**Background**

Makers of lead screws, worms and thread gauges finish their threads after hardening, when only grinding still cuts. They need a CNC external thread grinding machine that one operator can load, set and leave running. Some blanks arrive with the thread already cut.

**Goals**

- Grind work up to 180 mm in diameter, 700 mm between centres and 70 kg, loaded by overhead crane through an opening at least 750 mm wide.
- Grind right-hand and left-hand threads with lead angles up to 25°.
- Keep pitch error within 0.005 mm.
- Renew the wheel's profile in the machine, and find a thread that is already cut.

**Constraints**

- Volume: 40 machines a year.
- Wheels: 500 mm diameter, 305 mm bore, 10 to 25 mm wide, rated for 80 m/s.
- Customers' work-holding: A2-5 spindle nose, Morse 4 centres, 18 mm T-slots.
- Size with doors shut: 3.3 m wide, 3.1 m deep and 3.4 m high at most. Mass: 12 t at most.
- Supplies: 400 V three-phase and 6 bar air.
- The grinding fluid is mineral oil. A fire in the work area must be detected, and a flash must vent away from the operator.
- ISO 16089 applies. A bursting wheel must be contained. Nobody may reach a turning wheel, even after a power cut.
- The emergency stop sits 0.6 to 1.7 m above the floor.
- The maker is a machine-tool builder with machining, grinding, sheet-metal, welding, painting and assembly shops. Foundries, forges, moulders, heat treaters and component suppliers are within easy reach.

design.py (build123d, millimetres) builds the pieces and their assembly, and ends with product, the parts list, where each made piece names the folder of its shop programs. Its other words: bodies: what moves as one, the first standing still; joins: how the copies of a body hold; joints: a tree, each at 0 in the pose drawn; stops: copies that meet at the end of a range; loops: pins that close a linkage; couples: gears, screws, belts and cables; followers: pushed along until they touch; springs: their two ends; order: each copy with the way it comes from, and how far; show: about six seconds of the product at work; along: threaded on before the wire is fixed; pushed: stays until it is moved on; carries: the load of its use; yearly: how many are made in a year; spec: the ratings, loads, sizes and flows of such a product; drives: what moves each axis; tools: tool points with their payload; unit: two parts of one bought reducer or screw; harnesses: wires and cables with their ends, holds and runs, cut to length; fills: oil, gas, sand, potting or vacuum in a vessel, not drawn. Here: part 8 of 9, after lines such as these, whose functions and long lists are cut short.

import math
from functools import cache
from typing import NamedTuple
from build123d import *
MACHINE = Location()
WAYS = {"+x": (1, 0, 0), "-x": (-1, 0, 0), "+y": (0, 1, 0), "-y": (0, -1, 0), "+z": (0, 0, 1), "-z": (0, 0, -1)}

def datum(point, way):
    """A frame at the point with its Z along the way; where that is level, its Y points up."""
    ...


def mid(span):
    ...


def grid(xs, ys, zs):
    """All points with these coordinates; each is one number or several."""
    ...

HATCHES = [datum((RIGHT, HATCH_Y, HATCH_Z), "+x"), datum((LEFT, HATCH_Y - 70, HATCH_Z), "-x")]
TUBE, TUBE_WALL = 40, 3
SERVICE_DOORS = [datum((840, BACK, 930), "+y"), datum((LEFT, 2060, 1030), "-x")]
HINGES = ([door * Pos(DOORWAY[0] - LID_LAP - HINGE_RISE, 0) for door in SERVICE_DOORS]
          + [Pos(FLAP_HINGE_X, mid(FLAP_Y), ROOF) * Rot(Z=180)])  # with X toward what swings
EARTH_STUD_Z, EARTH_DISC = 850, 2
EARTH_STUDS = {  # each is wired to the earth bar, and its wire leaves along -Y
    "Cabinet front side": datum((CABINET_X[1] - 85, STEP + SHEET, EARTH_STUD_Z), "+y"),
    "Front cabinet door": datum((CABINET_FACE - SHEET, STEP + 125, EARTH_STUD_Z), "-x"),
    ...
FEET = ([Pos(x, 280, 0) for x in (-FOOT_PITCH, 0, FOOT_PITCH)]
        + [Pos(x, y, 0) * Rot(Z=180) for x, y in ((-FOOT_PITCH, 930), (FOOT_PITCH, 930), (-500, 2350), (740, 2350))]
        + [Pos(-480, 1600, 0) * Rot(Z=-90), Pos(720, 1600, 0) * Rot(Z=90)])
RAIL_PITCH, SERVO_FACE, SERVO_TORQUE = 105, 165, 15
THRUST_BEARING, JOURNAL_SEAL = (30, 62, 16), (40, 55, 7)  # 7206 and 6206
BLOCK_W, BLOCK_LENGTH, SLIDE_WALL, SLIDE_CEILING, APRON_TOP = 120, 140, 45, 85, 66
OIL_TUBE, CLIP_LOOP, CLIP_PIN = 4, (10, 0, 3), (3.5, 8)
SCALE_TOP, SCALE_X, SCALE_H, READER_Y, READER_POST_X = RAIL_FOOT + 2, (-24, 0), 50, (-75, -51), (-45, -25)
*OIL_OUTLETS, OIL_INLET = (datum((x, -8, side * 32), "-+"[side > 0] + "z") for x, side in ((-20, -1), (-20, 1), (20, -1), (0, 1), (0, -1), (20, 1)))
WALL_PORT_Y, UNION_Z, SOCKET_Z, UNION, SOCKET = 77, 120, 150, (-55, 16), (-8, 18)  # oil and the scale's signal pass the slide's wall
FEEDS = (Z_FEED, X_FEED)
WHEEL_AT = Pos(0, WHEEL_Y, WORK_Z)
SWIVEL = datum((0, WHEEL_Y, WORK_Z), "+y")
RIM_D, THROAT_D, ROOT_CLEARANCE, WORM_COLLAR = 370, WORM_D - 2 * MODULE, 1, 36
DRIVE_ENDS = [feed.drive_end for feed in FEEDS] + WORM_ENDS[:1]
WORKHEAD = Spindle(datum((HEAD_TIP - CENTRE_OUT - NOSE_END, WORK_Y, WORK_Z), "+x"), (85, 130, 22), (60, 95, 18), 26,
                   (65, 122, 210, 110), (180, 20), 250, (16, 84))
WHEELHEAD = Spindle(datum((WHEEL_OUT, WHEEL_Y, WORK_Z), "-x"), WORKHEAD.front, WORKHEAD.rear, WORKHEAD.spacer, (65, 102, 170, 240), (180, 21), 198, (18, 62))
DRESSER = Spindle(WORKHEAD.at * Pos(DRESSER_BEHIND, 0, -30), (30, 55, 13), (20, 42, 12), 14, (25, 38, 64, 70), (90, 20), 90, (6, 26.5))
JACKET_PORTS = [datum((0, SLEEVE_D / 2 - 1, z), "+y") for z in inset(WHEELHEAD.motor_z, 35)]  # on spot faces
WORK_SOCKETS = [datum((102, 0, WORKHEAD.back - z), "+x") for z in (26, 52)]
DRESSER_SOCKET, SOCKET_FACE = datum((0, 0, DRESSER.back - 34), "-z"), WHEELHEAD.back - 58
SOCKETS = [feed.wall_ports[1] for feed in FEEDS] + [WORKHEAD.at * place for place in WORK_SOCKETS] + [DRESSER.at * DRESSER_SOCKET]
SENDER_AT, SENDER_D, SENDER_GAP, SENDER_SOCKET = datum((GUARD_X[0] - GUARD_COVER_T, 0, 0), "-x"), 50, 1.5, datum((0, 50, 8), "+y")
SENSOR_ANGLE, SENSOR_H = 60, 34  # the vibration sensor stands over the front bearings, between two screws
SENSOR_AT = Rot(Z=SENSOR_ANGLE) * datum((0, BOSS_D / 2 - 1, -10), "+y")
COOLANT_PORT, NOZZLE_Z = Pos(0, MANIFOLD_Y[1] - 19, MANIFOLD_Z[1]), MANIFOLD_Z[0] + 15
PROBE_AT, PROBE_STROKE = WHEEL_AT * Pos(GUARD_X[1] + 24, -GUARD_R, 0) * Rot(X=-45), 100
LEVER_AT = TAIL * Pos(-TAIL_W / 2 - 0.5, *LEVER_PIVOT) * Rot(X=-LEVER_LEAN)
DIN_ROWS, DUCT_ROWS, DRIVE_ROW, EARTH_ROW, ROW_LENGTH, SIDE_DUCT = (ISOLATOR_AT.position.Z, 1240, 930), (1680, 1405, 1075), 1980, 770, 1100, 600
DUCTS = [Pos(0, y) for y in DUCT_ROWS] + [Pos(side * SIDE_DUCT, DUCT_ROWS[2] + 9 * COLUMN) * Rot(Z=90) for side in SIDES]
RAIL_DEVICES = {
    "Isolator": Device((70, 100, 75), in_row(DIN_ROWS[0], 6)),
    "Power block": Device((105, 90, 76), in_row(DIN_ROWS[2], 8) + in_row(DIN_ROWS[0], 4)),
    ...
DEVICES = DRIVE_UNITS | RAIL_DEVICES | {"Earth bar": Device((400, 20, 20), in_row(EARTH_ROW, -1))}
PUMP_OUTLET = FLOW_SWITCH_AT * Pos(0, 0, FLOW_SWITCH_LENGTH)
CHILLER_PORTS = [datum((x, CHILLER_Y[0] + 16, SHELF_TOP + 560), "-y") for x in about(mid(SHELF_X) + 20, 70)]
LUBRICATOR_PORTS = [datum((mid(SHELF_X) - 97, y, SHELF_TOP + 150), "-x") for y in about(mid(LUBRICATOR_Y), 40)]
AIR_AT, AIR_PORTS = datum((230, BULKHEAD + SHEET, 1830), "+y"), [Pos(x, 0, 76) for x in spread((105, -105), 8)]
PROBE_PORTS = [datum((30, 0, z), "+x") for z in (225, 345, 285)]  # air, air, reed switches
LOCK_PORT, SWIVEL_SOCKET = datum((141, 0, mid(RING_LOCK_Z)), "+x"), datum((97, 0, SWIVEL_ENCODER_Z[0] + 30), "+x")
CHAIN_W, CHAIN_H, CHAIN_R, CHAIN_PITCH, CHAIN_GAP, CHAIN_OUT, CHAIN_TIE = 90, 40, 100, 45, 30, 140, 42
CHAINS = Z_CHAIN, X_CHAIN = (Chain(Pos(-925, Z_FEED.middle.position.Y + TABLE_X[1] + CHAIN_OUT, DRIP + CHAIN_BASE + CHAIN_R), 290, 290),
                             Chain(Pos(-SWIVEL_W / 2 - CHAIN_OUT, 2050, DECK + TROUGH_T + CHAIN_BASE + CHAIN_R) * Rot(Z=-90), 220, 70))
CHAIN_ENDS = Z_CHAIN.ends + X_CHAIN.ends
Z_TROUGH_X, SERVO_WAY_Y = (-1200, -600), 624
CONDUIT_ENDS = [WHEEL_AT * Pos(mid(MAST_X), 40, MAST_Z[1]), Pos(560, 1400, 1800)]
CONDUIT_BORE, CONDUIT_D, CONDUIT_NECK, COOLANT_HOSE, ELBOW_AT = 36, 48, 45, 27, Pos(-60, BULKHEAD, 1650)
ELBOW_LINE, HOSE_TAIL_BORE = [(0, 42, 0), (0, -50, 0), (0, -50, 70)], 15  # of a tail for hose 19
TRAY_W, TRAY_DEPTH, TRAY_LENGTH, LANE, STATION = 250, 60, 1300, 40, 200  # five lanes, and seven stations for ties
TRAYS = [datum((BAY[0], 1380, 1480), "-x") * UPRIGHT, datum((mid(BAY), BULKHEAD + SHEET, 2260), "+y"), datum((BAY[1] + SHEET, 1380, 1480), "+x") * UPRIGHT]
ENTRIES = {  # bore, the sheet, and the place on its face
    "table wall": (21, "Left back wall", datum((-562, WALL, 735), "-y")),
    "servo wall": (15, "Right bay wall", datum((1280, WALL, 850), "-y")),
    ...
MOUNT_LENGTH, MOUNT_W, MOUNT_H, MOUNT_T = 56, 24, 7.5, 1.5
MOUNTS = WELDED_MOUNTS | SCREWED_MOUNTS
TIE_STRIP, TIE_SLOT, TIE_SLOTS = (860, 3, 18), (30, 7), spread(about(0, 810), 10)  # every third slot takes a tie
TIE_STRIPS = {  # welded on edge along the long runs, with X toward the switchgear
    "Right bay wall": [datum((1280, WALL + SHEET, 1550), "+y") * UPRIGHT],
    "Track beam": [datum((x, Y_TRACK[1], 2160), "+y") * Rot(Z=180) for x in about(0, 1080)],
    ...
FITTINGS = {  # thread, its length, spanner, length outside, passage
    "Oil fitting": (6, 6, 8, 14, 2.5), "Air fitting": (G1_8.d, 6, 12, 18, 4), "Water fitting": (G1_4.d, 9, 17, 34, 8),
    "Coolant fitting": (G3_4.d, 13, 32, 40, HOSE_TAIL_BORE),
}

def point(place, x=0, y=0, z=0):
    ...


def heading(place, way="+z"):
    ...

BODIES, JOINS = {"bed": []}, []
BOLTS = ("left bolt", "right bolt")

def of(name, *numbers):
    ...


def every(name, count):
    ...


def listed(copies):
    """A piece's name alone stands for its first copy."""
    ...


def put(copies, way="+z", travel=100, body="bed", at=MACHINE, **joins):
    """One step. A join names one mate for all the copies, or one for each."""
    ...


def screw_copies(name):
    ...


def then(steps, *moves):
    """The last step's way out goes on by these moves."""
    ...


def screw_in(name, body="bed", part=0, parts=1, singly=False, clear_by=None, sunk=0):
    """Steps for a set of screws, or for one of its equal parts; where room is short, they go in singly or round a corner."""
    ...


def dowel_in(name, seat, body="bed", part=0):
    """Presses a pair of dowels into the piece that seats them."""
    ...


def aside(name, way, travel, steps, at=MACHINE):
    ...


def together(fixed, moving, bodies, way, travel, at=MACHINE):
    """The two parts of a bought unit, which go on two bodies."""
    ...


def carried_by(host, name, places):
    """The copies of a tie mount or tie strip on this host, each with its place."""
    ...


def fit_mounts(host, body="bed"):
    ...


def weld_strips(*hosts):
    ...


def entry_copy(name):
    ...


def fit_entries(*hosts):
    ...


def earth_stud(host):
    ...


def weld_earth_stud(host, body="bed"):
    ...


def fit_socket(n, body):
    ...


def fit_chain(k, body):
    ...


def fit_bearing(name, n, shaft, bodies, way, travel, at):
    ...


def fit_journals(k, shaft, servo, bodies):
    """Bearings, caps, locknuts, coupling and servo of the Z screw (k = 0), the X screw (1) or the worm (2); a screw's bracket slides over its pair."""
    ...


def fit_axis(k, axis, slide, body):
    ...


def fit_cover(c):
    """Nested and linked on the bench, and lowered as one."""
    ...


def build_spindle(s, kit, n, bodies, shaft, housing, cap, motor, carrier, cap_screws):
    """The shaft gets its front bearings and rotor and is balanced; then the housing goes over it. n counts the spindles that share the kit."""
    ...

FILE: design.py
def fit_door(k):
    n, side, body = k + 1, ("Left", "Right")[k], ("left door", "right door")[k]
    leaf, out = side + " door leaf", ("-x", "+x")[k]
    seal = [] if k else put("Door seal", "+x", 20, body, glue=leaf)
    return (put(of("Door runner", 4 * k + 1, 4 * k + 3), out, 940, body) + put(of("Door runner", 4 * k + 2, 4 * k + 4), out, 620, body)
            + then(aside(body, "-x", 12, (
                put(leaf, body=body) + put(f"Window surround-{n}", "+y", 40, body, weld=leaf) + put(f"Door face-{n}", "-y", 40, body)
                + put(f"Door frame-{n}", "-y", 40, body) + screw_in("Door frame screw", body, k, 2)
                + put(f"Door band-{n}", "-y", 40, body, glue=leaf) + seal
                + put(f"Window gasket-{n}", "+y", 40, body) + put(f"Window pane-{n}", "+y", 40, body) + put(f"Window retainer-{n}", "+y", 40, body)
                + screw_in("Window screw", body, k, 2) + put(of("Handle post", 2 * k + 1, 2 * k + 2), "-y", 40, body) + put(f"Handle bar-{n}", "-y", 40, body)
                + screw_in("Handle screw", body, k, 2) + put(f"Lock key-{n}", "-y", 40, body) + screw_in("Lock key screw", body, k, 2))), (0, -800, 0))
            + screw_in("Runner screw", body, 2 * k, 4, singly=True) + screw_in("Runner screw", body, 2 * k + 1, 4, singly=True, clear_by=(0, -20, -80)))


def weld_hatch_seat(k, panel):
    at = HATCHES[k]
    return put(f"Hatch frame-{k + 1}", "-z", 40, at=at, weld=panel) + put(f"Hatch seat-{k + 1}", "-z", 40, at=at, weld=f"Hatch frame-{k + 1}")


def fit_hatch(k):
    at = HATCHES[k]
    return (put(f"Hatch gasket-{k + 1}", at=at, glue=f"Hatch seat-{k + 1}")
            + aside(f"hatch {k + 1}", "+z", 100,
                    put(f"Hatch-{k + 1}") + put(of("Hatch grip", 2 * k + 1, 2 * k + 2), at=at) + screw_in("Hatch grip screw", "bed", k, 2), at)
            + screw_in("Hatch screw", "bed", k, 2))


def hang(n, lid, body, host):
    """A door or flap is laid on its sheet, and the hinge is welded to both."""
    at, leaves = HINGES[n - 1], (f"Fixed hinge leaf-{n}", f"Moving hinge leaf-{n}")
    JOINS.extend([leaf, mate, "weld"] for leaf, mate in zip(leaves, listed([host, lid])))
    return put(lid, "+z", 40, body, at) + together(*leaves, ("bed", body), "+z", 40, at)


def fit_service_panel(n, panel):
    at, door, latch = SERVICE_DOORS[n - 1], f"service door {n}", f"Door latch-{n}"
    JOINS.append([latch, f"Service door-{n}", "weld"])
    return aside(panel.lower(), "+z", 100, (put(panel) + hang(n, f"Service door-{n}", door, panel)
                                            + together(latch, f"Latch tongue-{n}", (door, f"latch {n}"), "-z", 30, at)), at)


def fit_lock(n):
    return (together(f"Cabinet lock-{n}", f"Lock barrel-{n}", ("rear cabinet door", f"lock {n}"), "+x", 70)
            + put(f"Lock nut-{n}", "-x", 50, "rear cabinet door")
            + put(f"Lock cam-{n}", "-x", 10, f"lock {n}") + screw_in("Lock cam screw", f"lock {n}", n - 1, 2))


def screwed(copies, way, *sets, body="bed", travel=100, at=MACHINE):
    return put(copies, way, travel, body, at) + [step for name in sets for step in screw_in(name, body)]


FOOT_COUNT = len(FEET)
ORDER = (
    put(every("Foot base", FOOT_COUNT)) + put(every("Foot wedge", FOOT_COUNT), rests=every("Foot base", FOOT_COUNT))
    + put(every("Foot nut", FOOT_COUNT)) + screw_in("Foot screw") + put(every("Foot pad", FOOT_COUNT), rests=every("Foot wedge", FOOT_COUNT))
    + put("Bed", rests=every("Foot pad", FOOT_COUNT))
    + fit_mounts("Bed") + fit_axis(0, "Z", "Saddle", "table") + fit_axis(1, "X", "Wheel slide", "wheel slide")
    + fit_cover(2) + fit_cover(0) + fit_cover(1) + dowel_in("Table dowel", "Saddle", "table") + screwed("Table", "+z", "Table screw", body="table")
    + fit_mounts("Saddle", "table")
)

# Swivel and wheelhead; the worm lies low in its bores while the wheel goes on, and its bearings then lift it into the throat
SWINGS = ("wheel slide", "wheelhead")
ORDER += dowel_in("Swivel housing dowel", "Wheel slide", "wheel slide") + aside("swivel", "+z", 100, (
    put("Swivel frame", body="wheelhead") + dowel_in("Trunnion dowel", "Swivel frame", "wheelhead")
    + screwed("Trunnion", "+y", "Trunnion screw", body="wheelhead")
    + put("Swivel face seal", "+y", 760, "wheelhead", press="Trunnion")
    + fit_bearing("Swivel front", 1, "Trunnion", SWINGS, "+y", 760, MACHINE) + put("Swivel housing", "+y", 760, "wheel slide", press="Swivel front outer ring")
    + fit_bearing("Swivel rear", 1, "Trunnion", SWINGS, "+y", 400, MACHINE) + put("Trunnion locknut", "+y", 340, "wheelhead")
    + put("Worm", "+x", 480, "worm")
    + [{"group": "worm wheel", "steps": put("Gear hub", body="wheelhead") + dowel_in("Worm wheel dowel", "Gear hub", "wheelhead")
        + screwed("Worm wheel", "+y", "Worm wheel screw", body="wheelhead")},
       put("@worm wheel", "+y", 260)[0] | {"aside": {"Worm-1": [0, 0, (WORM_COLLAR - JOURNAL_SEAL[1]) / 2]}}]
    + dowel_in("Gear hub dowel", "Trunnion", "wheelhead") + screw_in("Gear hub screw", "wheelhead")
    + fit_journals(2, "Worm", ("Swivel servo", "Swivel servo shaft"), ("wheel slide", "worm"))
    + dowel_in("Gear cover dowel", "Swivel housing", "wheel slide") + put("Cover cord", "+y", 120, "wheel slide")
    + screwed("Worm cover", "-x", "Worm cover screw", body="wheel slide") + screwed("Gear cover", "+y", "Gear cover screw", body="wheel slide", travel=120)
    + put(["Drain plug", "Drain plug-3", "Sight glass", "Breather"], "+y", 20, "wheel slide") + fit_mounts("Gear cover", "wheel slide")
    + put("Gear seal", "+y", 110, "wheel slide", press="Gear cover") + screwed("Ring lock", "+y", "Ring lock screw", body="wheel slide")
    + together("Swivel encoder", "Swivel encoder hub", SWINGS, "+y", 70) + screw_in("Swivel encoder screw", "wheel slide")))
JOINS += [["Swivel rear outer ring-1", "Swivel housing-1", "press"]]
ORDER += screw_in("Swivel housing screw", "wheel slide") + aside("wheel spindle", "-x", 460, (
    build_spindle(WHEELHEAD, "Spindle", 2, ("wheelhead", "wheel"), "Wheel spindle", "Wheel sleeve", "Wheel spindle cap", "Wheel",
                  "Wheel carrier", "Wheel cap screw")
    + screwed("Wheel spindle cover", "+x", "Wheel rear screw", body="wheelhead") + screwed("Spindle socket", "+x", "Spindle socket screw", body="wheelhead")))
ORDER += (screw_in("Sleeve screw", "wheelhead", singly=True) + put(every("Water fitting", 2) + ["Air fitting-2"], body="wheelhead")
          + put("Vibration sensor", "+z", 10, "wheelhead", WHEELHEAD.at * SENSOR_AT))
ORDER += put("Hub key", "+x", 20, "wheel", WHEELHEAD.at) + aside("guard", "-x", 110, (
    put("Guard back", body="wheelhead") + put("Guard rim", "-x", 40, "wheelhead", weld="Guard back")
    + put(every("Guard post", 4), "-x", 120, "wheelhead", weld="Guard back") + put(every("Guard foot", 2), "+x", 60, "wheelhead", weld="Guard back")))
ORDER += screw_in("Guard screw", "wheelhead") + screw_in("Guard foot screw", "wheelhead") + aside("wheel", "-x", 130, (
    put("Wheel hub", body="wheel") + put("Grinding wheel", "-x", 50, "wheel") + screwed("Wheel flange", "-x", "Wheel flange screw", body="wheel")))
ORDER += (put("Hub nut", "-x", 60, "wheel") + screwed("Balancer", "-x", "Balancer screw", body="wheel")
          + aside("guard cover", "-x", 100,
                  put("Guard cover", body="wheelhead") + fit_mounts("Guard cover", "wheelhead") + screwed("Balancer sender", "-x", "Sender screw", body="wheelhead"))
          + screw_in("Guard cover screw", "wheelhead")
          + aside("nozzles", "+z", 60,
                  put("Coolant manifold", body="nozzles") + put(every("Coolant pipe", 3), "-y", 20, "nozzles", solder="Coolant manifold")
                  + put("Drain plug-4", "-x", 20, "nozzles"))
          + screw_in("Manifold screw", "wheelhead") + put("Coolant fitting", body="nozzles")
          + together("Probe cylinder", "Probe carriage", ("wheelhead", "probe"), "+x", 60)
          + screw_in("Probe cylinder screw", "wheelhead") + put("Touch probe", "-z", 20, "probe", PROBE_AT)
          + screwed("Conduit mast", "+z", "Mast screw", body="wheelhead") + put("Conduit fitting-1", body="wheelhead")
          + screw_in("Conduit screw", "wheelhead", 0, 2))

# Workhead, dresser, tailstock and work
ORDER += aside("workhead", "+z", 100, (
    build_spindle(WORKHEAD, "Spindle", 1, ("table", "work spindle"), "Work spindle", "Workhead housing", "Workhead cap", "Work",
                  "Workhead carrier", "Workhead cap screw")
    + together("Work encoder", "Work encoder hub", ("table", "work spindle"), "-x", 100) + screw_in("Work encoder screw", "table")
    + screwed("Drive button", "+x", "Drive button screw", body="work spindle") + screwed("Driver plate", "+x", "Driver plate screw", body="work spindle")
    + screwed("Driver fork", "+x", "Driver fork screw", body="work spindle") + put("Centre-1", "+x", 220, "work spindle", press="Work spindle")))
ORDER += screw_in("Workhead screw", "table", sunk=6) + screwed("Workhead cover", "-x", "Workhead rear screw", body="table")
ORDER += put("Drain plug-5", "-x", 20, "table")
ORDER += dowel_in("Dresser dowel", "Workhead housing", "table") + aside("dresser", "+y", 100, (
    build_spindle(DRESSER, "Dresser", 1, ("table", "dresser"), "Dresser shaft", "Dresser housing", "Dresser cap", "Dresser",
                  "Dresser carrier", "Dresser cap screw")
    + screwed("Dresser cover", "-x", "Dresser rear screw", body="table") + put("Diamond roll", "+x", 50, "dresser") + put("Dresser locknut-2", "+x", 20, "dresser")))
ORDER += screw_in("Dresser screw", "table") + put(of("Air fitting", 1, 3), body="table")
ORDER += [step for n in (3, 4, 5) for step in fit_socket(n, "table")] + put("Clamp bar", "+x", 700, "tailstock")
ORDER += aside("work", "+x", 40, put("Workpiece", body="work spindle") + put("Dog", "-x", body="work spindle") + screw_in("Dog screw", "dog screw"))
ORDER += screw_in("Driver set screw", "work spindle")
ORDER += aside("tailstock", "+x", 800, (
    put("Tailstock body", body="tailstock") + put("Quill wiper", "-x", 20, "tailstock", press="Tailstock body") + put("Oil nipple", body="tailstock")
    + put("Quill", "-x", 220, "quill") + put("Quill pin", "-y", 60, "quill")
    + put("Quill spring", "+x", 130, "tailstock") + screwed("Tailstock cap", "+x", "Tailstock cap screw", body="tailstock")
    + put("Quill lever", "-y", 30, "quill lever") + put("Lever pivot", "-y", 40, "tailstock") + put("Lever knob", "+y", 30, "quill lever", LEVER_AT)
    + put("Quill clamp", "+z", 40, "quill clamp") + put("Centre-2", "-x", 120, "quill", press="Quill")))
ORDER += screw_in("Tailstock clamp screw", "tailstock") + screw_in("Tailstock stop screw", "table")
JOINS += [["Work encoder hub-1", "Work spindle-1", "clamp"], ["Swivel encoder hub-1", "Trunnion-1", "clamp"]]

# Brackets and fluid units
ORDER += (put(of("Frame bracket", 1, 2, 3), "-y") + put(of("Frame bracket", 4, 5), "+y") + screw_in("Frame bracket screw")
          + [step for n in (1, 2) for step in aside(f"cabinet bracket {n}", "+x", 100,
                                                    put(f"Cabinet bracket-{n}") + put(f"Bracket gusset-{n}", "+x", 400, weld=f"Cabinet bracket-{n}"))]
          + screw_in("Cabinet bracket screw") + screwed("Service shelf", "+z", "Shelf screw") + put("Spindle chiller", "+z")
          + screw_in("Chiller screw", singly=True)
          + screwed("Lubricator", "+z", "Lubricator screw"))
ORDER += aside("coolant unit", "-x", 700, (
    put("Tank trough") + put("Tank end-1", "-y", weld="Tank trough") + put("Tank end-2", "+y", weld="Tank trough")
    + put(every("Tank skid", 2), "-z", weld="Tank trough")
    + put(every("Tank boss", 4), "-x", weld="Tank trough") + put(["Drain plug-2", "Sight glass-2"], "-x", 20)
    + put(every("Cooler coupling", 2), "-x", 20) + put("Bin shelf", "-y", weld="Tank end-1")
    + screwed("Tank lid", "+z", "Tank lid screw") + screwed("Cleanout cover", "+z", "Clean-out screw")
    + screwed("Paper filter", "+z", "Filter screw") + screwed("Magnetic separator", "+z", "Separator screw")
    + screwed("Coolant pump", "+z", "Pump screw", travel=300) + put("Flow switch", "+x", 20) + put("Coolant fitting-2", "+x", 20)))
ORDER += put("Sludge bin", "-x", 700, rests="Bin shelf")

# The frame is welded up with the walls of the wet room, and lowered over the machine
FRAME_WELDS = [  # piece, the way it comes from, what it is welded to, and a further move if it needs one
    ("Corner post-1", "-y", ["Left waist rail"]), ("Middle post-1", "+z", ["Left waist rail"]),
    ("Tank lintel", "+y", ["Middle post-1"]), ("Rear post-1", "+y", ["Tank lintel"]), ("Service post", "+z", ["Tank lintel"]),
    ("Front waist rail", "+x", ["Corner post-1"]), ("Corner post-2", "+x", ["Front waist rail"]),
    ("Right waist rail", "+y", ["Corner post-2"]), ("Corner post-3", "+y", ["Right waist rail"]), ("Plinth strap", "+y", ["Corner post-3"]),
    ("Step waist rail", "-x", ["Corner post-3"]), ("Cabinet waist rail", "+y", ["Step waist rail"]), ("Rear post-2", "+y", ["Cabinet waist rail"]),
    ("Rear waist rail", "+y", ["Rear post-1", "Rear post-2"]), (every("Console stub", 2), "-y", ["Front waist rail"]),
    ("Console rail", "-y", every("Console stub", 2)), ("Sill rail", "-y", ["Corner post-1", "Corner post-2"]),
    (of("Middle post", 2, 3), "+z", ["Rear waist rail", "Step waist rail"]),
    ("Right bay wall", "+z", ["Bulkhead", "Wall beam"]), ("Left eave", "-x", ["Corner post-1", "Middle post-1"]),
    ("Right eave", "+x", ["Corner post-2", "Corner post-3"]),
    ("Track beam", "+z", ["Left eave", "Right eave"]), ("Wall beam", "+z", ["Middle post-1", "Right eave"]), (every("Jamb rail", 2), "+z", ["Track beam"]),
    ("Left front eave", "+z", ["Corner post-1", "Jamb rail-1"]), ("Right front eave", "+z", ["Corner post-2", "Jamb rail-2"]),
    ("Side top rail-1", "+z", ["Middle post-1", "Service post", "Rear post-1"]), ("Side top rail-2", "+z", ["Middle post-3", "Rear post-2"]),
    ("Cross top rail-1", "+z", ["Side top rail-1", "Side top rail-2"]), ("Cross top rail-2", "+z", ["Side top rail-1", "Side top rail-2"]),
    ("Cross top rail-3", "+z", ["Rear post-1", "Middle post-2", "Rear post-2"]),
    ("Bulkhead", "-x", ["Cross top rail-2"]), ("Left bay wall", "-x", ["Bulkhead"]),
    ("Left back wall", "-y", ["Wall beam", "Left bay wall"], (60, 0, 0)), ("Upper wall", "-y", ["Cross top rail-1"]),
    ("Front splash sheet", "+y", ["Sill rail"]), ("Left splash sheet", "+z", ["Front splash sheet", "Left back wall"]),
    ("Right splash sheet", "+z", ["Front splash sheet", "Right bay wall"]), ("Door pocket wall", "-y", ["Sill rail", "Corner post-2", "Right front eave"]),
    ("Hoist lug", "-z", ["Track beam"]),
    ("Cable tray-1", "-x", ["Left bay wall"]), ("Cable tray-2", "+y", ["Bulkhead"]), ("Cable tray-3", "+x", ["Right bay wall"]),
    ("Wall cover frame", "+y", ["Left back wall"]), ("Conduit bracket", "-y", ["Bulkhead"]), ("Coolant elbow", "-y", ["Bulkhead"]),
]
ORDER += aside("frame", "+z", 1500, put("Left waist rail")
               + [step for piece, way, mates, *moves in FRAME_WELDS for step in then(put(piece, way, 90, weld=mates), *moves)]
               + weld_strips("Right bay wall", "Track beam", "Tank lintel", "Rear waist rail") + fit_mounts("Left front eave") + fit_mounts("Left eave")
               + weld_earth_stud("Middle post-3") + put("Bulkhead wiper", "-y", 40, glue="Bulkhead") + put(every("Corner seal", 2), glue=["Corner post-1", "Corner post-2"]))
ORDER += (screw_in("Frame screw", singly=True, clear_by=(0, 0, 2 * TUBE)) + fit_entries("Left back wall", "Right bay wall", "Bulkhead")
          + fit_chain(0, "table") + fit_chain(1, "wheel slide") + put("Conduit fitting-2") + screw_in("Conduit screw", "bed", 1, 2))
ORDER += screwed("Exhaust duct", "+y", "Exhaust duct screw", travel=950)
ORDER += screwed("Air service unit", "-x", "Air service screw") + put("Flame detector", "-z", 20)
ORDER += (screwed("Wall cover", "-y", "Wall cover screw") + screwed("Air unit", "+y", "Air unit screw") + screwed("Work lamp", "-z", "Work lamp screw")
          + screwed("Apron", "-y", "Apron screw") + put("Door track-1") + screwed("Door track-2", "-y", "Track screw")
          + put(of("Door buffer", 1, 3)) + screw_in("Door buffer screw", "bed", 0, 4) + screw_in("Door buffer screw", "bed", 2, 4) + fit_door(1) + fit_door(0)
          + put(of("Door buffer", 2, 4)) + screw_in("Door buffer screw", "bed", 1, 4) + screw_in("Door buffer screw", "bed", 3, 4)
          + [step for n, bolt in enumerate(BOLTS, 1) for step in then(together(f"Guard lock-{n}", f"Lock bolt-{n}", ("bed", bolt), "+y", 15), (0, 0, -100))]
          + screw_in("Guard lock screw", clear_by=(0, 0, -100)))

# Cabinet
ORDER += aside("cabinet", "+x", 300, (
    put("Cabinet back") + put("Cabinet front side", "-y", weld="Cabinet back") + put("Cabinet rear side", "+y", weld="Cabinet back")
    + put("Cabinet top", "+z", weld=["Cabinet back", "Cabinet front side", "Cabinet rear side"])
    + put("Cabinet floor", "-z", weld=["Cabinet back", "Cabinet front side", "Cabinet rear side"])
    + put(every("Plate boss", 6), "+x", weld="Cabinet back") + weld_strips("Cabinet front side")
    + fit_mounts("Cabinet floor") + fit_mounts("Cabinet back") + fit_mounts("Cabinet top")
    + weld_earth_stud("Cabinet front side") + then(weld_earth_stud("Cabinet rear side"), (300, 0, 0)) + fit_entries("Cabinet back", "Cabinet floor", "Cabinet front side")))
ORDER += (screw_in("Cabinet screw", singly=True, clear_by=(0, -28, -40)) + screw_in("Cabinet side screw") + screwed("Cabinet cooler", "+z", "Cooler screw")
          + screwed("Mounting plate", "+x", "Mounting plate screw") + screwed(every("DIN rail", 3), "+x", "DIN rail screw")
          + screwed(every("Wiring duct", len(DUCTS)), "+x", "Wiring duct screw") + screwed("Earth bar", "+x", "Earth bar screw")
          + screwed(["Line filter", "Line module", "Wheel drive", "Dresser drive", "Balancing module"] + every("Axis drive", 4), "+x", "Drive screw", travel=40)
          + [put(f"{name}-{n}", "+x", 40, snap=f"DIN rail-{DIN_ROWS.index(row) + 1}")[0] for name, unit in RAIL_DEVICES.items()
             for n, (_, row) in enumerate(unit.seats, 1)]
          + put("Isolator shaft", "+x", 40, "isolator shaft"))

# Panels, roofs and console
ORDER += (screwed("Blue strip", "-y", "Strip screw") + put("Panel seal", glue="Apron")
          + aside("front panel", "-y", 100, put("Front panel") + put("Status bezel", "-y", glue="Front panel") + put("Status light", "+y", glue="Front panel"))
          + screw_in("Front panel top screw") + screw_in("Front panel side screw")
          + aside("left panel", "-x", 100, put("Left panel") + weld_hatch_seat(1, "Left panel") + put("Drip strip-1", "+x", 40, weld="Left panel"))
          + screw_in("Left panel screw")
          + aside("left roof", "+z", 300, (put("Left roof") + put(["Roof rib", "Extinguisher nozzle"], weld="Left roof")
                                           + hang(3, "Relief flap", "relief flap", "Left roof"))) + screw_in("Left roof screw"))
ORDER += then(aside("console housing", "+z", 52, (
    put("Console front") + put("Niche liner", "+y", weld="Console front") + put("Console corner", "+x", weld="Console front")
    + put("Right panel", "+x", weld="Console corner") + weld_hatch_seat(0, "Right panel") + put("Drip strip-2", "-x", 40, weld="Right panel")
    + put("Console roof", weld=["Console front", "Console corner", "Right panel"]) + put("Console floor", "-z", weld=["Console front", "Console corner"])
    + fit_mounts("Console roof") + put("Cable duct", weld="Console roof") + put("Junction box", weld="Console roof", travel=150)
    + put(["Upper trim", "Lower trim"], "-y", glue="Console front")
    + aside("console", "-y", 200, (
        put("Console box", body="console") + fit_mounts("Console box", "console") + weld_earth_stud("Console box", "console")
        + then(put("Console pocket", "+y", 40, "console", weld="Console box"), (0, 0, 60))
        + put("Console bush-1", "-z", 30, "console", press="Console box") + put("Console bush-2", "+z", 30, "console", press="Console box")
        + screwed(["CNC panel", "CNC screen", "CNC keypad"], "-y", "CNC panel screw", body="console")
        + screwed(["Machine panel", "Machine keypad", "Amber key"] + every("Green key", 3) + every("Red key", 2), "-y", "Machine panel screw", body="console")
        + put("Override knob-1", "-y", 30, "speed dial") + put("Override knob-2", "-y", 30, "feed dial")
        + together("Stop collar", "Stop button", ("console", "stop button"), "-y", 80) + put("Lock nut-3", "+y", 30, "console")
        + screwed("Console back", "+y", "Console back screw", body="console")))
    + put("Wave washer", "-y", 100) + put("Console pivot-1", "-z", 40) + put("Console pivot-2", "+z", 40) + screw_in("Pivot screw")
    + screw_in("Console stop screw", clear_by=(0, 0, -50)))), (15, 0, 0), (0, 0, 1900))
JOINS += [["CNC screen-1", "CNC panel-1", "glue"], ["CNC keypad-1", "CNC panel-1", "glue"],
          ["Machine keypad-1", "Machine panel-1", "glue"]]  # bonded by their maker
ORDER += (screw_in("Console roof screw") + screwed("Junction lid", "+z", "Junction lid screw")
          + put(["Tower base", "Green tier", "Amber tier", "Red tier", "Tower cap"]) + screw_in("Tower screw", singly=True) + fit_hatch(0) + fit_hatch(1))
INTO_THE_BAY = (0, 183, 0), (0, 0, -200)  # from the suction box, through the roof's opening
ORDER += aside("bay roof", "+z", 100, (
    put("Bay roof") + fit_mounts("Bay roof") + put("Drain nipple", "+z", 40, weld="Bay roof")
    + put("Suction box", weld="Bay roof") + put("Suction box end-1", "-x", weld="Suction box") + put("Suction box end-2", "+x", weld="Suction box")
    + together(["Mist collector", "Collector motor"], "Collector drum", ("bed", "collector"), "+z", 100)
    + then(put("Flame trap", "-z", 50), *INTO_THE_BAY) + then(screw_in("Collector screw", sunk=100), *INTO_THE_BAY)))
ORDER += (screw_in("Bay roof screw") + screwed("Rear roof", "+z", "Rear roof screw") + fit_entries("Rear roof")
          + fit_service_panel(2, "Pump panel") + screwed("Filter panel", "-x", "Service panel screw")
          + fit_service_panel(1, "Right rear panel") + screwed("Left rear panel", "+y", "Rear panel screw") + screwed("Front skirt", "-y", "Front skirt screw")
          + screwed("Left skirt", "-x", "Left skirt screw") + screwed("Rear skirt", "+y", "Rear skirt screw"))
ORDER += screwed("Console skirt", "-y", "Console skirt screw", "Right skirt screw", travel=1300)
ORDER += screwed("Cabinet plinth", "+x", "Plinth screw", "Plinth side screw", "Plinth rear screw", travel=500)

# The cabinet is closed when all is wired
ORDER += (put("Cabinet mullion", "+x") + screw_in("Mullion foot screw", clear_by=(0, 150, 40)) + screw_in("Mullion head screw", clear_by=(0, 150, -40))
          + put(every("Door pin washer", 4), "+x"))
ORDER += aside("front cabinet door", "+x", 100, (
    put("Front cabinet door", body="front cabinet door") + weld_earth_stud("Front cabinet door", "front cabinet door")
    + put("Door lap strip", "-x", 30, "front cabinet door", weld="Front cabinet door")
    + put("Cabinet seal-1", "-x", 40, "front cabinet door", glue="Front cabinet door")))
ORDER += then(aside("rear cabinet door", "+y", 35, (
    put("Rear cabinet door", body="rear cabinet door") + weld_earth_stud("Rear cabinet door", "rear cabinet door") + fit_lock(1) + fit_lock(2)
    + put("Cabinet seal-2", "-x", 60, "rear cabinet door", glue="Rear cabinet door")
    + screwed("Isolator bezel", "-x", "Isolator screw", body="rear cabinet door"))), (200, 0, 0)) + put("Isolator handle", "+x", 40, "isolator")
ORDER += put(of("Cabinet door pin", 1, 3), "-z", 40, press="Cabinet floor") + put(of("Cabinet door pin", 2, 4), "+z", 40, press="Cabinet top")


# ---------------------------------------------------------------- Product: cables and hoses
PLUG_LENGTH = {"M8": 30, "M12": 40, "M17": 52, "M23": 64, "RJ45": 22, "pluggable": 10, "heavy-duty": 60, "ferrule": 5, "ring": 11}
MOTOR_CORES = {"U": "black", "V": "brown", "W": "grey", "PE": "green-yellow"}
SIGNAL_COLOURS = ("white", "brown", "green", "yellow", "grey", "pink", "blue", "red")  # DIN 47100
ENCODER_NETS = ("5V", "0V", "clock+", "clock-", "data+", "data-")
LOCK_NETS = [[f"{side} door {net}" for net in ("lock", "channel 1", "channel 2")] for side in ("left", "right")]
STOP_NETS = [f"stop {n} {way}" for n in (1, 2) for way in ("out", "back")]
THERMISTOR_NETS = ["thermistor+", "thermistor-"]
LAMP_NETS, OIL_NETS = ["green", "amber", "red"], ["24V", "oil pump", "0V", "oil level"]
STARTED_MOTORS = {"pump": 2.6, "filter": 0.4, "separator": 0.3, "chiller": 2.5, "collector": 1.8}  # amps
STARTERS = every("Motor starter", len(STARTED_MOTORS))
DRIVES = ["Wheel drive", *every("Axis drive", 4), "Dresser drive"]
DRIVE_FEET, CONTROL_TERMINALS, MOTOR_TERMINALS = [copy + " foot" for copy in DRIVES], "Terminal strip-1 top", "Terminal strip-2 top"
LOW_LAYER, HIGH_LAYER = 34, 64  # power and control wires lie apart, so far over the mounting plate
MOTOR_OUTPUT, ENCODER_INPUT, SCALE_INPUT, BUS_SOCKETS = 225, 150, 115, 40  # on a drive's top, from the mounting plate
LEFT_TRAY, UPPER_TRAY, RIGHT_TRAY = 1, 2, 3
SWITCHGEAR_FITTED = "Isolator shaft"  # the machine is wired once this is in, before its panels go on


class Node(NamedTuple):
    """An end, a hold or a breakout; the free cable starts at its point."""
    name: str
    point: tuple
    words: dict


def end(name, copy, by, place, exit=None, **words):
    """The cable leaves along the place's Z, or an angled plug by its exit; the pins stand in a row along X."""
    stand = PLUG_LENGTH.get(by.split()[0], 0)
    words = {"on": listed(copy)[0], "by": by, "at": point(place), "out": heading(place), "row": heading(place, "+x"), **words}
    if exit:
        out, exit = Vector(heading(place)), Vector(WAYS[exit])
        start = place.position + (out * 0.6 + exit * 0.4) * stand
        return Node(name, tuple(start), words | {"row": list(out.cross(exit)), "exit": list(exit)})
    return Node(name, tuple(point(place, z=stand)), words)


def hold(name, how, copy, place, way="+x"):
    return Node(name, tuple(point(place)), {how: copy, "at": point(place), "along": heading(place, way)})


def ties(host, d):
    """On the host's tie mounts, for a bundle of this diameter."""
    return [hold(copy.lower(), "tie", copy, place * Pos(0, 0, MOUNT_H + d / 2)) for copy, place in carried_by(host, "Tie mount", MOUNTS)]


def strip_ties(host, d):
    return [hold(f"{copy.lower()} tie {n}", "tie", copy, place * Pos(x, 0, TIE_STRIP[2] + d / 2))
            for copy, place in carried_by(host, "Tie strip", TIE_STRIPS) for n, x in enumerate(TIE_SLOTS[::3], 1)]


def lane(tray, across, d, stations=(3, 1, -1, -3)):
    """Ties along one lane of a cable tray."""
    places = {k + 4: TRAYS[tray - 1] * Pos(k * STATION, across * LANE, TRAY_DEPTH + d / 2) for k in stations}
    return [hold(f"tray {tray} tie {n}", "tie", f"Cable tray-{tray}", place) for n, place in places.items()]


def earth_way(x):
    """Under the earth bar."""
    return terminal("earth bar", "Earth bar", -1, 10, x=x)


def earth_lug(name, host):
    stud = EARTH_STUDS[host]
    return end(name, earth_stud(host), "ring M6", stud * Pos(0, 0, EARTH_DISC) * Rot(X=90), row=heading(stud), pitch=1)


def open_end(name, at):
    return Node(name, at, {"by": "open", "at": list(at), "out": [0, 0, 1]})


def to(**coordinates):
    """A corner of a way: the corner before it, with these coordinates changed."""
    return coordinates


def through(name):
    return hold(name + " entry", "by", entry_copy(name), ENTRIES[name][2], "+z")


def in_chain(k):
    """From the fixed to the moving end."""
    fixed, moving = (hold(name, "tie", f"Chain end-{n}", CHAIN_ENDS[n - 1] * Pos(CHAIN_TIE, 0, 0))
                     for n, name in enumerate(("fixed end", "moving end"), 2 * k + 1))
    return [fixed, {"length": round(CHAINS[k].length + 2 * CHAIN_TIE), "chain": True}, moving]


def trace(way):
    """A way's corners: a point, some new coordinates, or the letters of those that the next node gives."""
    steps = []
    for k, step in enumerate(way):
        here = next((s.point if isinstance(s, Node) else s for s in steps[::-1] if isinstance(s, tuple)), None)
        if isinstance(step, str):
            step = {axis: v for axis, v in zip("xyz", next(s for s in way[k:] if isinstance(s, Node)).point) if axis in step}
        if isinstance(step, dict) and set(step) <= set("xyz"):
            step = tuple(step.get(axis, v) for axis, v in zip("xyz", here))
        steps.append(step)
    return steps


def fork(name, at, way):
    return Node(name, tuple(at), {"at": list(at), "along": list(WAYS[way])})


def bend_round(corners, radius):
    """The length of a run whose corners are rounded as far as their legs allow, and the points by which it is led."""
    corners = [Vector(corner) for corner in corners]
    legs = [b - a for a, b in zip(corners, corners[1:])]
    length, led = sum(leg.length for leg in legs), []
    for k, (corner, before, after) in enumerate(zip(corners[1:], legs, legs[1:])):
        turn = math.radians(before.get_angle(after))
        if turn < 0.05:
            continue
        reach = min(radius * math.tan(turn / 2), before.length * (0.5 if k else 0.9), after.length * (0.5 if k < len(legs) - 2 else 0.9))
        length -= reach * (2 - turn / math.tan(turn / 2))
        before, after = before.normalized(), after.normalized()
        led += [corner - before * reach, corner + (after - before).normalized() * reach * math.tan(turn / 4), corner + after * reach]
    return math.ceil(length + 2 * bool(led)), list(dict.fromkeys(tuple(round(v, 1) for v in p) for p in led))


def harness(name, after, ways, lines, radius=70):
    """Single wires are dressed by hand round their corners; a run that moves gives its own length. The pins of each end count up as the lines come."""
    nodes, runs, pins, lists = {}, [], {}, {"wires": [], "cables": []}
    dressed = not any("kind" in line for line in lines)
    for steps in map(trace, ways):
        marks = [k for k, step in enumerate(steps) if isinstance(step, Node)]
        nodes |= {steps[k].name: dict(steps[k].words) for k in marks}
        for a, b in zip(marks, marks[1:]):
            start, *between, stop = steps[a:b + 1]
            corners = list(dict.fromkeys(step for step in between if isinstance(step, tuple) and step not in (start.point, stop.point)))
            words = dict(next((step for step in between if isinstance(step, dict)), {"dressed": True} if dressed else {}))
            length, led = bend_round([start.point, *corners, stop.point], radius)
            led = corners if words else led
            if len(lines) > 3 and not words and all("out" not in node.words or node.name == "terminals" for node in (start, stop)):
                words["cover"] = "ties"
            runs.append({"via": [start.name, words.pop("length", length), *map(list, led), stop.name], **words})

    def pin(at):
        pins[at] = pins.get(at, 0) + 1
        return str(pins[at])

    for line in lines:
        a, b = line["from"], line["to"]
        cores = [[net, pin(a), pin(b), *rest] for net, *rest in line.get("cores", [])]
        if "kind" in line:
            lists["cables"].append(line | ({"cores": cores} if cores else {}))
        else:
            lists["wires"] += [[net, f"{a}.{i}", f"{b}.{j}", *rest] for net, i, j, *rest in cores]
    for at, words in nodes.items():
        if "width" in words:
            words["pitch"] = round(min(18, words.pop("width") / pins[at]), 1)
    return {"name": name, "after": listed(after)[0], "ends": {at: words for at, words in nodes.items() if "out" in words},
            "holds": {at: words for at, words in nodes.items() if "out" not in words}, "runs": runs, **{key: items for key, items in lists.items() if items}}


def ready(kind, d, a, b, **words):
    """A hose, or a ready-made cable."""
    return {"kind": kind, "d": d, "from": a, "to": b, **words}


def motor_cable(kind, motor, a, amps, *more, pair_amps=0.8):
    cores = [[net if net == "PE" else f"{motor} {net}", colour, amps * (net != "PE")] for net, colour in MOTOR_CORES.items()]
    return {"kind": kind, "from": a, "to": motor, "cores": cores + [[net, colour + " 0.75 mm2", pair_amps] for net, colour in zip(more, ("white", "red"))]}


def signal_cable(size, a, b, amps, *nets):
    return {"kind": f"{len(nets)}x{size} PUR flex cable", "from": a, "to": b, "cores": [[net, colour, amps] for net, colour in zip(nets, SIGNAL_COLOURS)]}


def screened(cable, d):
    return cable | {"kind": cable["kind"].replace("PUR", "screened"), "d": d}


def encoder_cable(encoder):
    return ready("8x0.25 screened chain cable", 6.8, encoder + " input", encoder, amps=0.3)


def wires(size, amps, nets, *ends):
    """Single wires from each end to the next."""
    cores = [[net, size.rpartition(" ")[0] + " green-yellow", 0] if net == "PE" else [net, size, amps] for net in nets]
    return [{"from": a, "to": b, "cores": cores} for a, b in zip(ends, ends[1:])]


def earth_wire(mm2, *ends):
    return wires(f"{mm2} mm2 flex green-yellow", 0, ["PE"], *ends)


def phases(circuit, names=("L1", "L2", "L3")):
    return [f"{circuit} {name}" for name in names]


def seat(copy):
    name, _, n = listed(copy)[0].rpartition("-")
    return DEVICES[name].places[int(n) - 1], DEVICES[name].size


def terminal(name, copy, side, depth, by="ferrule", x=0, width=None):
    """On the upper (1) or lower (-1) face of a unit on the mounting plate."""
    place, size = seat(copy)
    row = {"pitch": 6.2} if copy.startswith("Terminal strip") else {"width": width or size[0]}
    return end(name, copy, by, place * Pos(x, side * size[1] / 2, depth) * Rot(X=-90 * side), **(row if by == "ferrule" else {}))


def to_drive(entry, drive, name, depth):
    """Down onto a drive: its motor terminals stand in front, its encoder sockets behind them."""
    onward = tuple(Vector(entry.point) + Vector(*map(abs, entry.words["along"])) * 60)
    return [entry, onward, "xy", terminal(name, drive, 1, depth, "ferrule" if depth == MOTOR_OUTPUT else "RJ45", width=44)]


def servo_plugs(name, copy, place, length):
    return [end(f"{name} {use}", copy, by, place * datum((90, 0, SERVO_FACE + length - back), "+x"))
            for use, by, back in (("motor", "M23 6", 65), ("encoder", "M23 17", 20))]


def fitting(name, copy, place):
    return end(name, copy, "fitting", place * Pos(0, 0, FITTINGS[copy.rpartition("-")[0]][3]))


def socket_plug(name, n, pins, exit=None):
    return end(name, f"Round socket-{n}", f"M17 {pins}", SOCKETS[n - 1] * Pos(0, 0, SOCKET[1]), exit)


def socket_back(n):
    return end("socket", f"Round socket-{n}", "solder", SOCKETS[n - 1] * datum((0, 0, SOCKET[0]), "-z"), width=10)


def air_port(name, k, by="fitting"):
    return end(name, "Air unit", by, AIR_AT * AIR_PORTS[k])


def slide_lines(k):
    """Under a slide: oil from the union through the distributor to four blocks and the ball nut, and the reading head's cable."""
    feed, axis, at, distributor = FEEDS[k], "ZX"[k], FEEDS[k].slide, f"Oil distributor-{k + 1}"
    clips = [hold(f"clip {n}", "by", f"Tube clip-{n}", place * Pos(CLIP_LOOP), "+y") for n, place in enumerate(feed.clips, 6 * k + 1)]
    to_clip, from_clip, to_block, to_nut = ({"length": length} for length in ((110, 185, 205, 215), (215, 250, 150, 310))[k])
    between = [[to_clip, *clips[:2], from_clip], [to_clip, *clips[2:4], from_clip], [to_block], [to_block],
               [to_nut, tuple(point(at, feed.gauge - 45, 60, -55)), tuple(point(at, 90, 25, 30))]]
    ways = [[end("from", distributor, "fitting", feed.distributor * outlet), *way, fitting("to", f"Oil fitting-{n}", port)]
            for n, (outlet, way, port) in enumerate(zip(OIL_OUTLETS, between, feed.oil_ports), 5 * k + 1)]
    ways.append([end("from", f"Oil union-{k + 1}", "fitting", feed.wall_ports[0] * datum((0, 0, UNION[0]), "-z")), "yx"[k],
                 end("to", distributor, "fitting", feed.distributor * OIL_INLET)])
    head = [end("head", f"Reading head-{k + 1}", "lead", feed.reader * Pos(-18, mid(READER_Y), 38)),
            *[tuple(point(feed.reader, mid(READER_POST_X), y, SOCKET_Z)) for y in (mid(READER_Y), 10)],
            tuple(point(at, -feed.gauge - 22, SLIDE_CEILING - CLIP_LOOP[2], SOCKET_Z)), *clips[4:], socket_back(k + 1)]
    bench = f"Tube clip-{6 * k + 6}"
    return ([harness(f"{axis} oil line {n}", bench, [way], [ready("PA hose", OIL_TUBE, "from", "to")], 14) for n, way in enumerate(ways, 1)]
            + [harness(axis + " reading head", bench, [head], [screened(signal_cable(0.14, "head", "socket", 0.2, *ENCODER_NETS), 4)], 20)])


def motor_leads(name, s, size, amps, *way, more=()):
    start = end("stator", name + " stator", "lead", s.at * datum((0, s.leads[1], s.motor_z[0]), "-z"), width=s.leads[0] - 1)
    way = [step if isinstance(step, (Node, dict)) else tuple(point(s.at, *step)) for step in way]
    return harness(name + " motor leads", name + " stator", [[start, *way]],
                   [*wires(size + " black", amps, phases(name.lower() + " motor", "UVW") + ["PE"], "stator", "socket"), *more], s.leads[0])

def spindle_leads():
    power, signal = (place.position.Z for place in WORK_SOCKETS)
    encoder = [end("encoder", "Work encoder", "lead", WORKHEAD.at * datum((0, -55, signal + 4), "-y"), width=8),
               *[tuple(point(WORKHEAD.at, x, y, signal)) for x, y in ((0, -76), (56, -56), (72, 0))], socket_back(4)]
    return [motor_leads("Work", WORKHEAD, "0.75 mm2 PTFE", 6, (0, WORKHEAD.leads[1], power), (56, 56, power), (70, 0, power), socket_back(3)),
            motor_leads("Dresser", DRESSER, "AWG22 PTFE", 2, *grid(0, (DRESSER.leads[1], 0), DRESSER.back - 17), socket_back(5)),
            motor_leads("Wheel", WHEELHEAD, "6 mm2 PTFE", 28, {"dressed": True, "length": 180}, *grid(0, (WHEELHEAD.leads[1], 0), WHEELHEAD.back - 24),
                        end("socket", "Spindle socket", "screw", WHEELHEAD.at * Pos(0, 0, SOCKET_FACE), width=48),
                        more=wires("AWG22 PTFE white", 0.01, THERMISTOR_NETS, "stator", "socket")),
            harness("Work encoder leads", "Work encoder", [encoder], wires("AWG26 PTFE white", 0.3, ENCODER_NETS, "encoder", "socket"), 8)]


def oil_feed(k, tie, across):
    """From the upper tray down the right one, and along the bed's rim to the lubricator."""
    pump = end("lubricator", "Lubricator", "fitting", LUBRICATOR_PORTS[k])
    return [tie, "x", "y", *lane(RIGHT_TRAY, across, OIL_TUBE), to(z=700), to(x=800, y=1620), ties("Bed", OIL_TUBE)[2], "yz", pump]


def oil_union(name, k):
    return end(name, f"Oil union-{k + 1}", "fitting", FEEDS[k].wall_ports[0] * Pos(0, 0, UNION[1]))


def over_the_bay(entry, upper, across, d):
    """From the cabinet along the upper tray and down the left one."""
    _, y, z = upper[-1].point
    return [entry, to(x=1100), (920, y, z), *upper[::-1], "x", "y", *lane(LEFT_TRAY, across, d)]


def table_harness():
    """Through the back wall and the Z chain to workhead, dresser and saddle."""
    drives, upper, saddle = through("table"), lane(UPPER_TRAY, 1, 21), ties("Saddle", 11)
    table, motors = fork("table", (-525, 750, 1000), "+z"), fork("motors", (-630, 740, 1070), "-x")
    purge, air = fork("purge", (-462, 695, 1330), "+z"), fork("air", (140, 1650, 1950), "-z")
    wall = through("table wall")
    trunk = [*over_the_bay(drives, upper, -2, 21), "z", to(y=1100), to(x=wall.point[0], y=980), wall,
             to(y=850), to(x=-546, y=815), "yz", *in_chain(0), "x", table, "z", motors]
    ways = [
        trunk,
        [motors, "xy", socket_plug("work motor", 3, 7, "-z")],
        [motors, "xy", socket_plug("work encoder", 4, 17, "-z")],
        [motors, "xy", socket_plug("dresser motor", 5, 4, "-z")],
        [table, (*purge.point[:2], 1090), purge, to(z=1360), "xy", fitting("workhead purge", "Air fitting-1", WORKHEAD.at * WORKHEAD.purge)],
        [purge, "xy", fitting("dresser purge", "Air fitting-3", DRESSER.at * DRESSER.purge)],
        [table, (-400, saddle[0].point[1], 1020), "z", *saddle, to(x=25), (70, 720, 887), socket_plug("Z scale", 1, 17, "-x")],
        [saddle[1], (60, 700, 868), "xz", oil_union("saddle oil", 0)],
        [upper[1], to(x=0), "xy", air, "xz", air_port("air 1", 0)],
        [air, "xz", air_port("air 2", 1)],
        oil_feed(0, upper[3], 1),
        to_drive(drives, "Axis drive-4", "C drive", MOTOR_OUTPUT),
        to_drive(drives, "Axis drive-4", "work encoder input", ENCODER_INPUT),
        to_drive(drives, "Dresser drive", "dresser drive", MOTOR_OUTPUT),
        to_drive(drives, "Axis drive-3", "Z scale input", SCALE_INPUT),
    ]
    lines = [
        motor_cable("4x1.5 screened chain cable", "work motor", "C drive", 6),
        motor_cable("4x0.75 screened chain cable", "dresser motor", "dresser drive", 2),
        encoder_cable("work encoder"),
        encoder_cable("Z scale"),
        ready("PU hose", 6, "air 1", "workhead purge"),
        ready("PU hose", 6, "air 2", "dresser purge"),
        ready("PA hose", OIL_TUBE, "lubricator", "saddle oil"),
    ]
    return harness("Table", SWITCHGEAR_FITTED, ways, lines)


def wheel_slide_harness():
    """To the X servo on the bed, and through the X chain to the swivel and the slide."""
    drives, upper, cover = through("wheel slide"), lane(UPPER_TRAY, 0, 22), ties("Gear cover", 16)
    deck, slide = fork("deck", (-611, 1540, 740), "+y"), fork("slide", (-430, 1861, 965), "+z")
    feed, swivel = fork("feed servo", (-300, 2222, 730), "+x"), fork("swivel servo", (430, 2200, 1020), "+x")
    rear = fork("rear", (-320, *cover[0].point[1:]), "+x")
    x_motor, x_encoder = servo_plugs("X", "Feed servo-2", DRIVE_ENDS[1], 230)
    a_motor, a_encoder = servo_plugs("A", "Swivel servo", DRIVE_ENDS[2], 280)
    trunk = [*over_the_bay(drives, upper, -1, 22), "z", deck, to(y=1590), to(x=-520, y=1650), (-430, 1720, 665), *in_chain(1),
             "y", slide, "z", "y", rear, *cover, to(x=290), (380, 2200, 1020), swivel]
    down_the_side = [slide, to(z=1030), to(x=-520), "yz"]
    ways = [
        trunk,
        [swivel, "xz", a_encoder],
        [swivel, "xz", a_motor],
        [deck, to(y=1680), (-557.5, 1820, 696), ties("Bed", 16)[1], to(y=2000), "yz", feed, x_encoder],
        [feed, to(x=-220, y=x_motor.point[1]), x_motor],
        [*down_the_side, socket_plug("X scale", 2, 17)],
        [*down_the_side, oil_union("slide oil", 1)],
        [rear, to(x=-250, y=2155), "z", end("swivel encoder", "Swivel encoder", "M12 8", SWIVEL * SWIVEL_SOCKET)],
        [rear, to(x=-240), "yz", end("ring lock", "Ring lock", "fitting", SWIVEL * LOCK_PORT)],
        [upper[1], to(x=60), to(x=185, y=1680), "z", air_port("air 3", 2)],
        oil_feed(1, upper[3], 0),
        to_drive(drives, "Axis drive-1", "A drive", MOTOR_OUTPUT),
        to_drive(drives, "Axis drive-1", "A encoder input", ENCODER_INPUT),
        to_drive(drives, "Axis drive-1", "swivel encoder input", SCALE_INPUT),
        to_drive(drives, "Axis drive-2", "X drive", MOTOR_OUTPUT),
        to_drive(drives, "Axis drive-2", "X encoder input", ENCODER_INPUT),
        to_drive(drives, "Axis drive-2", "X scale input", SCALE_INPUT),
    ]
    lines = [
        motor_cable("4x1.5 screened chain cable", "A motor", "A drive", 9, "brake+", "brake-") | {"d": 10},
        motor_cable("4x1.5 screened cable", "X motor", "X drive", 9),
        *map(encoder_cable, ("A encoder", "swivel encoder", "X encoder", "X scale")),
        ready("PU hose", 6, "air 3", "ring lock"),
        ready("PA hose", OIL_TUBE, "lubricator", "slide oil"),
    ]
    return harness("Wheel slide", SWITCHGEAR_FITTED, ways, lines)


def z_servo_harness():
    """Out under the right way cover, and up behind the wall to the cabinet's top."""
    servo, cabinet = fork("servo", (1020, SERVO_WAY_Y, 775), "+x"), ties("Cabinet back", 16)[0]
    motor, encoder = servo_plugs("Z", "Feed servo-1", DRIVE_ENDS[0], 230)
    wall, riser = through("servo wall"), strip_ties("Right bay wall", 16)
    ways = [
        [motor, to(y=SERVO_WAY_Y + 8), servo],
        [servo, to(x=1045), to(x=1100, z=736), ties("Bed", 16)[0], to(x=1230), (1280, 690, 780), to(y=790, z=850), wall],
        [wall, to(y=950), to(y=925, z=1000), *riser],
        [riser[-1], to(z=2020), to(y=980, z=2130), to(z=2275), through("servo side"), to(y=1110), (1211, 1230, 2285), cabinet],
        [encoder, "y", servo],
        to_drive(cabinet, "Axis drive-3", "Z drive", MOTOR_OUTPUT),
        to_drive(cabinet, "Axis drive-3", "Z encoder input", ENCODER_INPUT),
    ]
    lines = [motor_cable("4x1.5 screened cable", "Z motor", "Z drive", 9), encoder_cable("Z encoder")]
    return harness("Z servo", screw_copies("Motor bracket screw")[3], ways, lines)


def wheelhead_harness():
    """A conduit arches from the bulkhead to the mast on the swivel frame, and follows X and A."""
    mast, bracket = (hold(name, "by", f"Conduit fitting-{n}", CONDUIT_ENDS[n - 1] * Pos(0, 0, 20), "+z")
                     for n, name in enumerate(("mast", "bracket"), 1))
    drives, water = through("wheelhead"), lane(RIGHT_TRAY, -2, 24, (1, -1))
    rear, air = fork("rear", (560, 1640, 1850), "+z"), fork("air", (245, 1670, 1890), "-z")
    socket = WHEELHEAD.at * datum((0, 0, SOCKET_FACE - 29), "-z")
    motor = end("wheel motor", "Spindle socket", "heavy-duty", socket, "+z", amps=40, fitted_in_place=True)
    probe = end("probe", "Touch probe", "lead", PROBE_AT * datum((12.5, 0, 180), "+x"), width=4)
    cylinder = [end(name, "Probe cylinder", by, PROBE_AT * place)
                for (name, by), place in zip((("probe in", "fitting"), ("probe out", "fitting"), ("reed switches", "M8 4")), PROBE_PORTS)]
    jacket = [fitting(f"jacket {n}", f"Water fitting-{n}", WHEELHEAD.at * place) for n, place in enumerate(JACKET_PORTS, 1)]
    chiller = [end(f"chiller {n}", "Spindle chiller", "fitting", place) for n, place in enumerate(CHILLER_PORTS, 1)]
    sender = end("sender", "Balancer sender", "M8 4", WHEEL_AT * SENDER_AT * SENDER_SOCKET)
    sensor = end("sensor", "Vibration sensor", "lead", WHEELHEAD.at * SENSOR_AT * Pos(0, 0, SENSOR_H), width=3)
    from_mast = [mast, to(z=1560)]
    ways = [
        [drives, to(x=1080), (900, 1577, 2180), *lane(UPPER_TRAY, -2, 20, [-3]), "x", rear, "z", through("bulkhead"), "y", bracket],
        [bracket, {"length": 1500, "cover": f"conduit {CONDUIT_BORE}"}, (560, 1400, 2150), (380, 1270, 2310), (185, 1140, 2100), mast],
        [mast, to(z=1420), "xy", motor],
        [*from_mast, (215, 1100, 1480), "xy", jacket[0]],
        [*from_mast, (205, 1100, 1430), jacket[1]],
        [*from_mast, to(x=120, z=1440), (67, 1100, 1360), fitting("spindle purge", "Air fitting-2", WHEELHEAD.at * WHEELHEAD.purge)],
        *[[*from_mast, (180, 1110, 1500), "yz", port] for port in cylinder],
        [mast, {"length": 540}, (190, 1120, 1530), (200, 980, 1480), (160, 900, 1380), probe],
        [*from_mast, (130, 1170, 1530), "xy", *ties("Guard cover", 5), sender],
        [*from_mast, (110, 1190, 1480), (85, 1300, 1420), to(z=1315), sensor],
        [rear, to(z=1980), "xy", air],
        *[[air, "xz", air_port(f"air {k + 1}", k)] for k in (3, 4, 5)],
        [rear, to(z=1920), "x", "y", *water],
        *[[water[1], "z", "x", port] for port in chiller],
        to_drive(drives, "Wheel drive", "wheel drive", MOTOR_OUTPUT),
        to_drive(drives, "Line module", "measuring inputs", MOTOR_OUTPUT),
        [drives, to(x=1253), (1443, 2040, 2420), *to_drive(*ties("Cabinet top", 9), "Balancing module", "balancing module", MOTOR_OUTPUT)],
    ]
    lines = [
        motor_cable("4x6 screened chain cable", "wheel motor", "wheel drive", 28, *THERMISTOR_NETS, pair_amps=0.01) | {"d": 15},
        signal_cable(0.25, "measuring inputs", "probe", 0.1, "24V", "0V", "touch"),
        signal_cable(0.25, "measuring inputs", "reed switches", 0.1, "24V", "0V", "probe is in", "probe is out"),
        screened(signal_cable(0.25, "balancing module", "sender", 0.6, "coil+", "coil-", "wheel speed", "0V"), 5),
        screened(signal_cable(0.25, "balancing module", "sensor", 0.01, "vibration", "0V"), 4),
        ready("PU hose", 6, "air 4", "spindle purge"),
        ready("PU hose", 4, "air 5", "probe in"),
        ready("PU hose", 4, "air 6", "probe out"),
        *[ready("PU hose", 12, f"chiller {n}", f"jacket {n}") for n in (1, 2)],
    ]
    return harness("Wheelhead", SWITCHGEAR_FITTED, ways, lines)


def coolant_hoses():
    """From the pump to the elbow in the bulkhead, and from there in an arch to the manifold on the wheel guard."""
    pump = fitting("from", "Coolant fitting-2", PUMP_OUTLET)
    dry_side = end("to", "Coolant elbow", "fitting", ELBOW_AT * datum(ELBOW_LINE[0], "+y"))
    wet_side = end("from", "Coolant elbow", "fitting", ELBOW_AT * datum(ELBOW_LINE[2], "+z"))
    manifold = fitting("to", "Coolant fitting-1", WHEEL_AT * COOLANT_PORT)
    riser = lane(LEFT_TRAY, 2, COOLANT_HOSE, (-2, 0))
    ways = {
        "Pump hose": [pump, to(x=-615), to(z=850), to(y=1800), "xy", *riser, "z", to(y=1700), "x", dry_side],
        "Nozzle hose": [wet_side, {"length": 1200}, (-55, 1420, 1990), (-30, 1240, 2100), (-5, 1060, 1950), manifold],
    }
    return [harness(name, SWITCHGEAR_FITTED, [way], [ready("rubber hose", COOLANT_HOSE, "from", "to")], 90) for name, way in ways.items()]
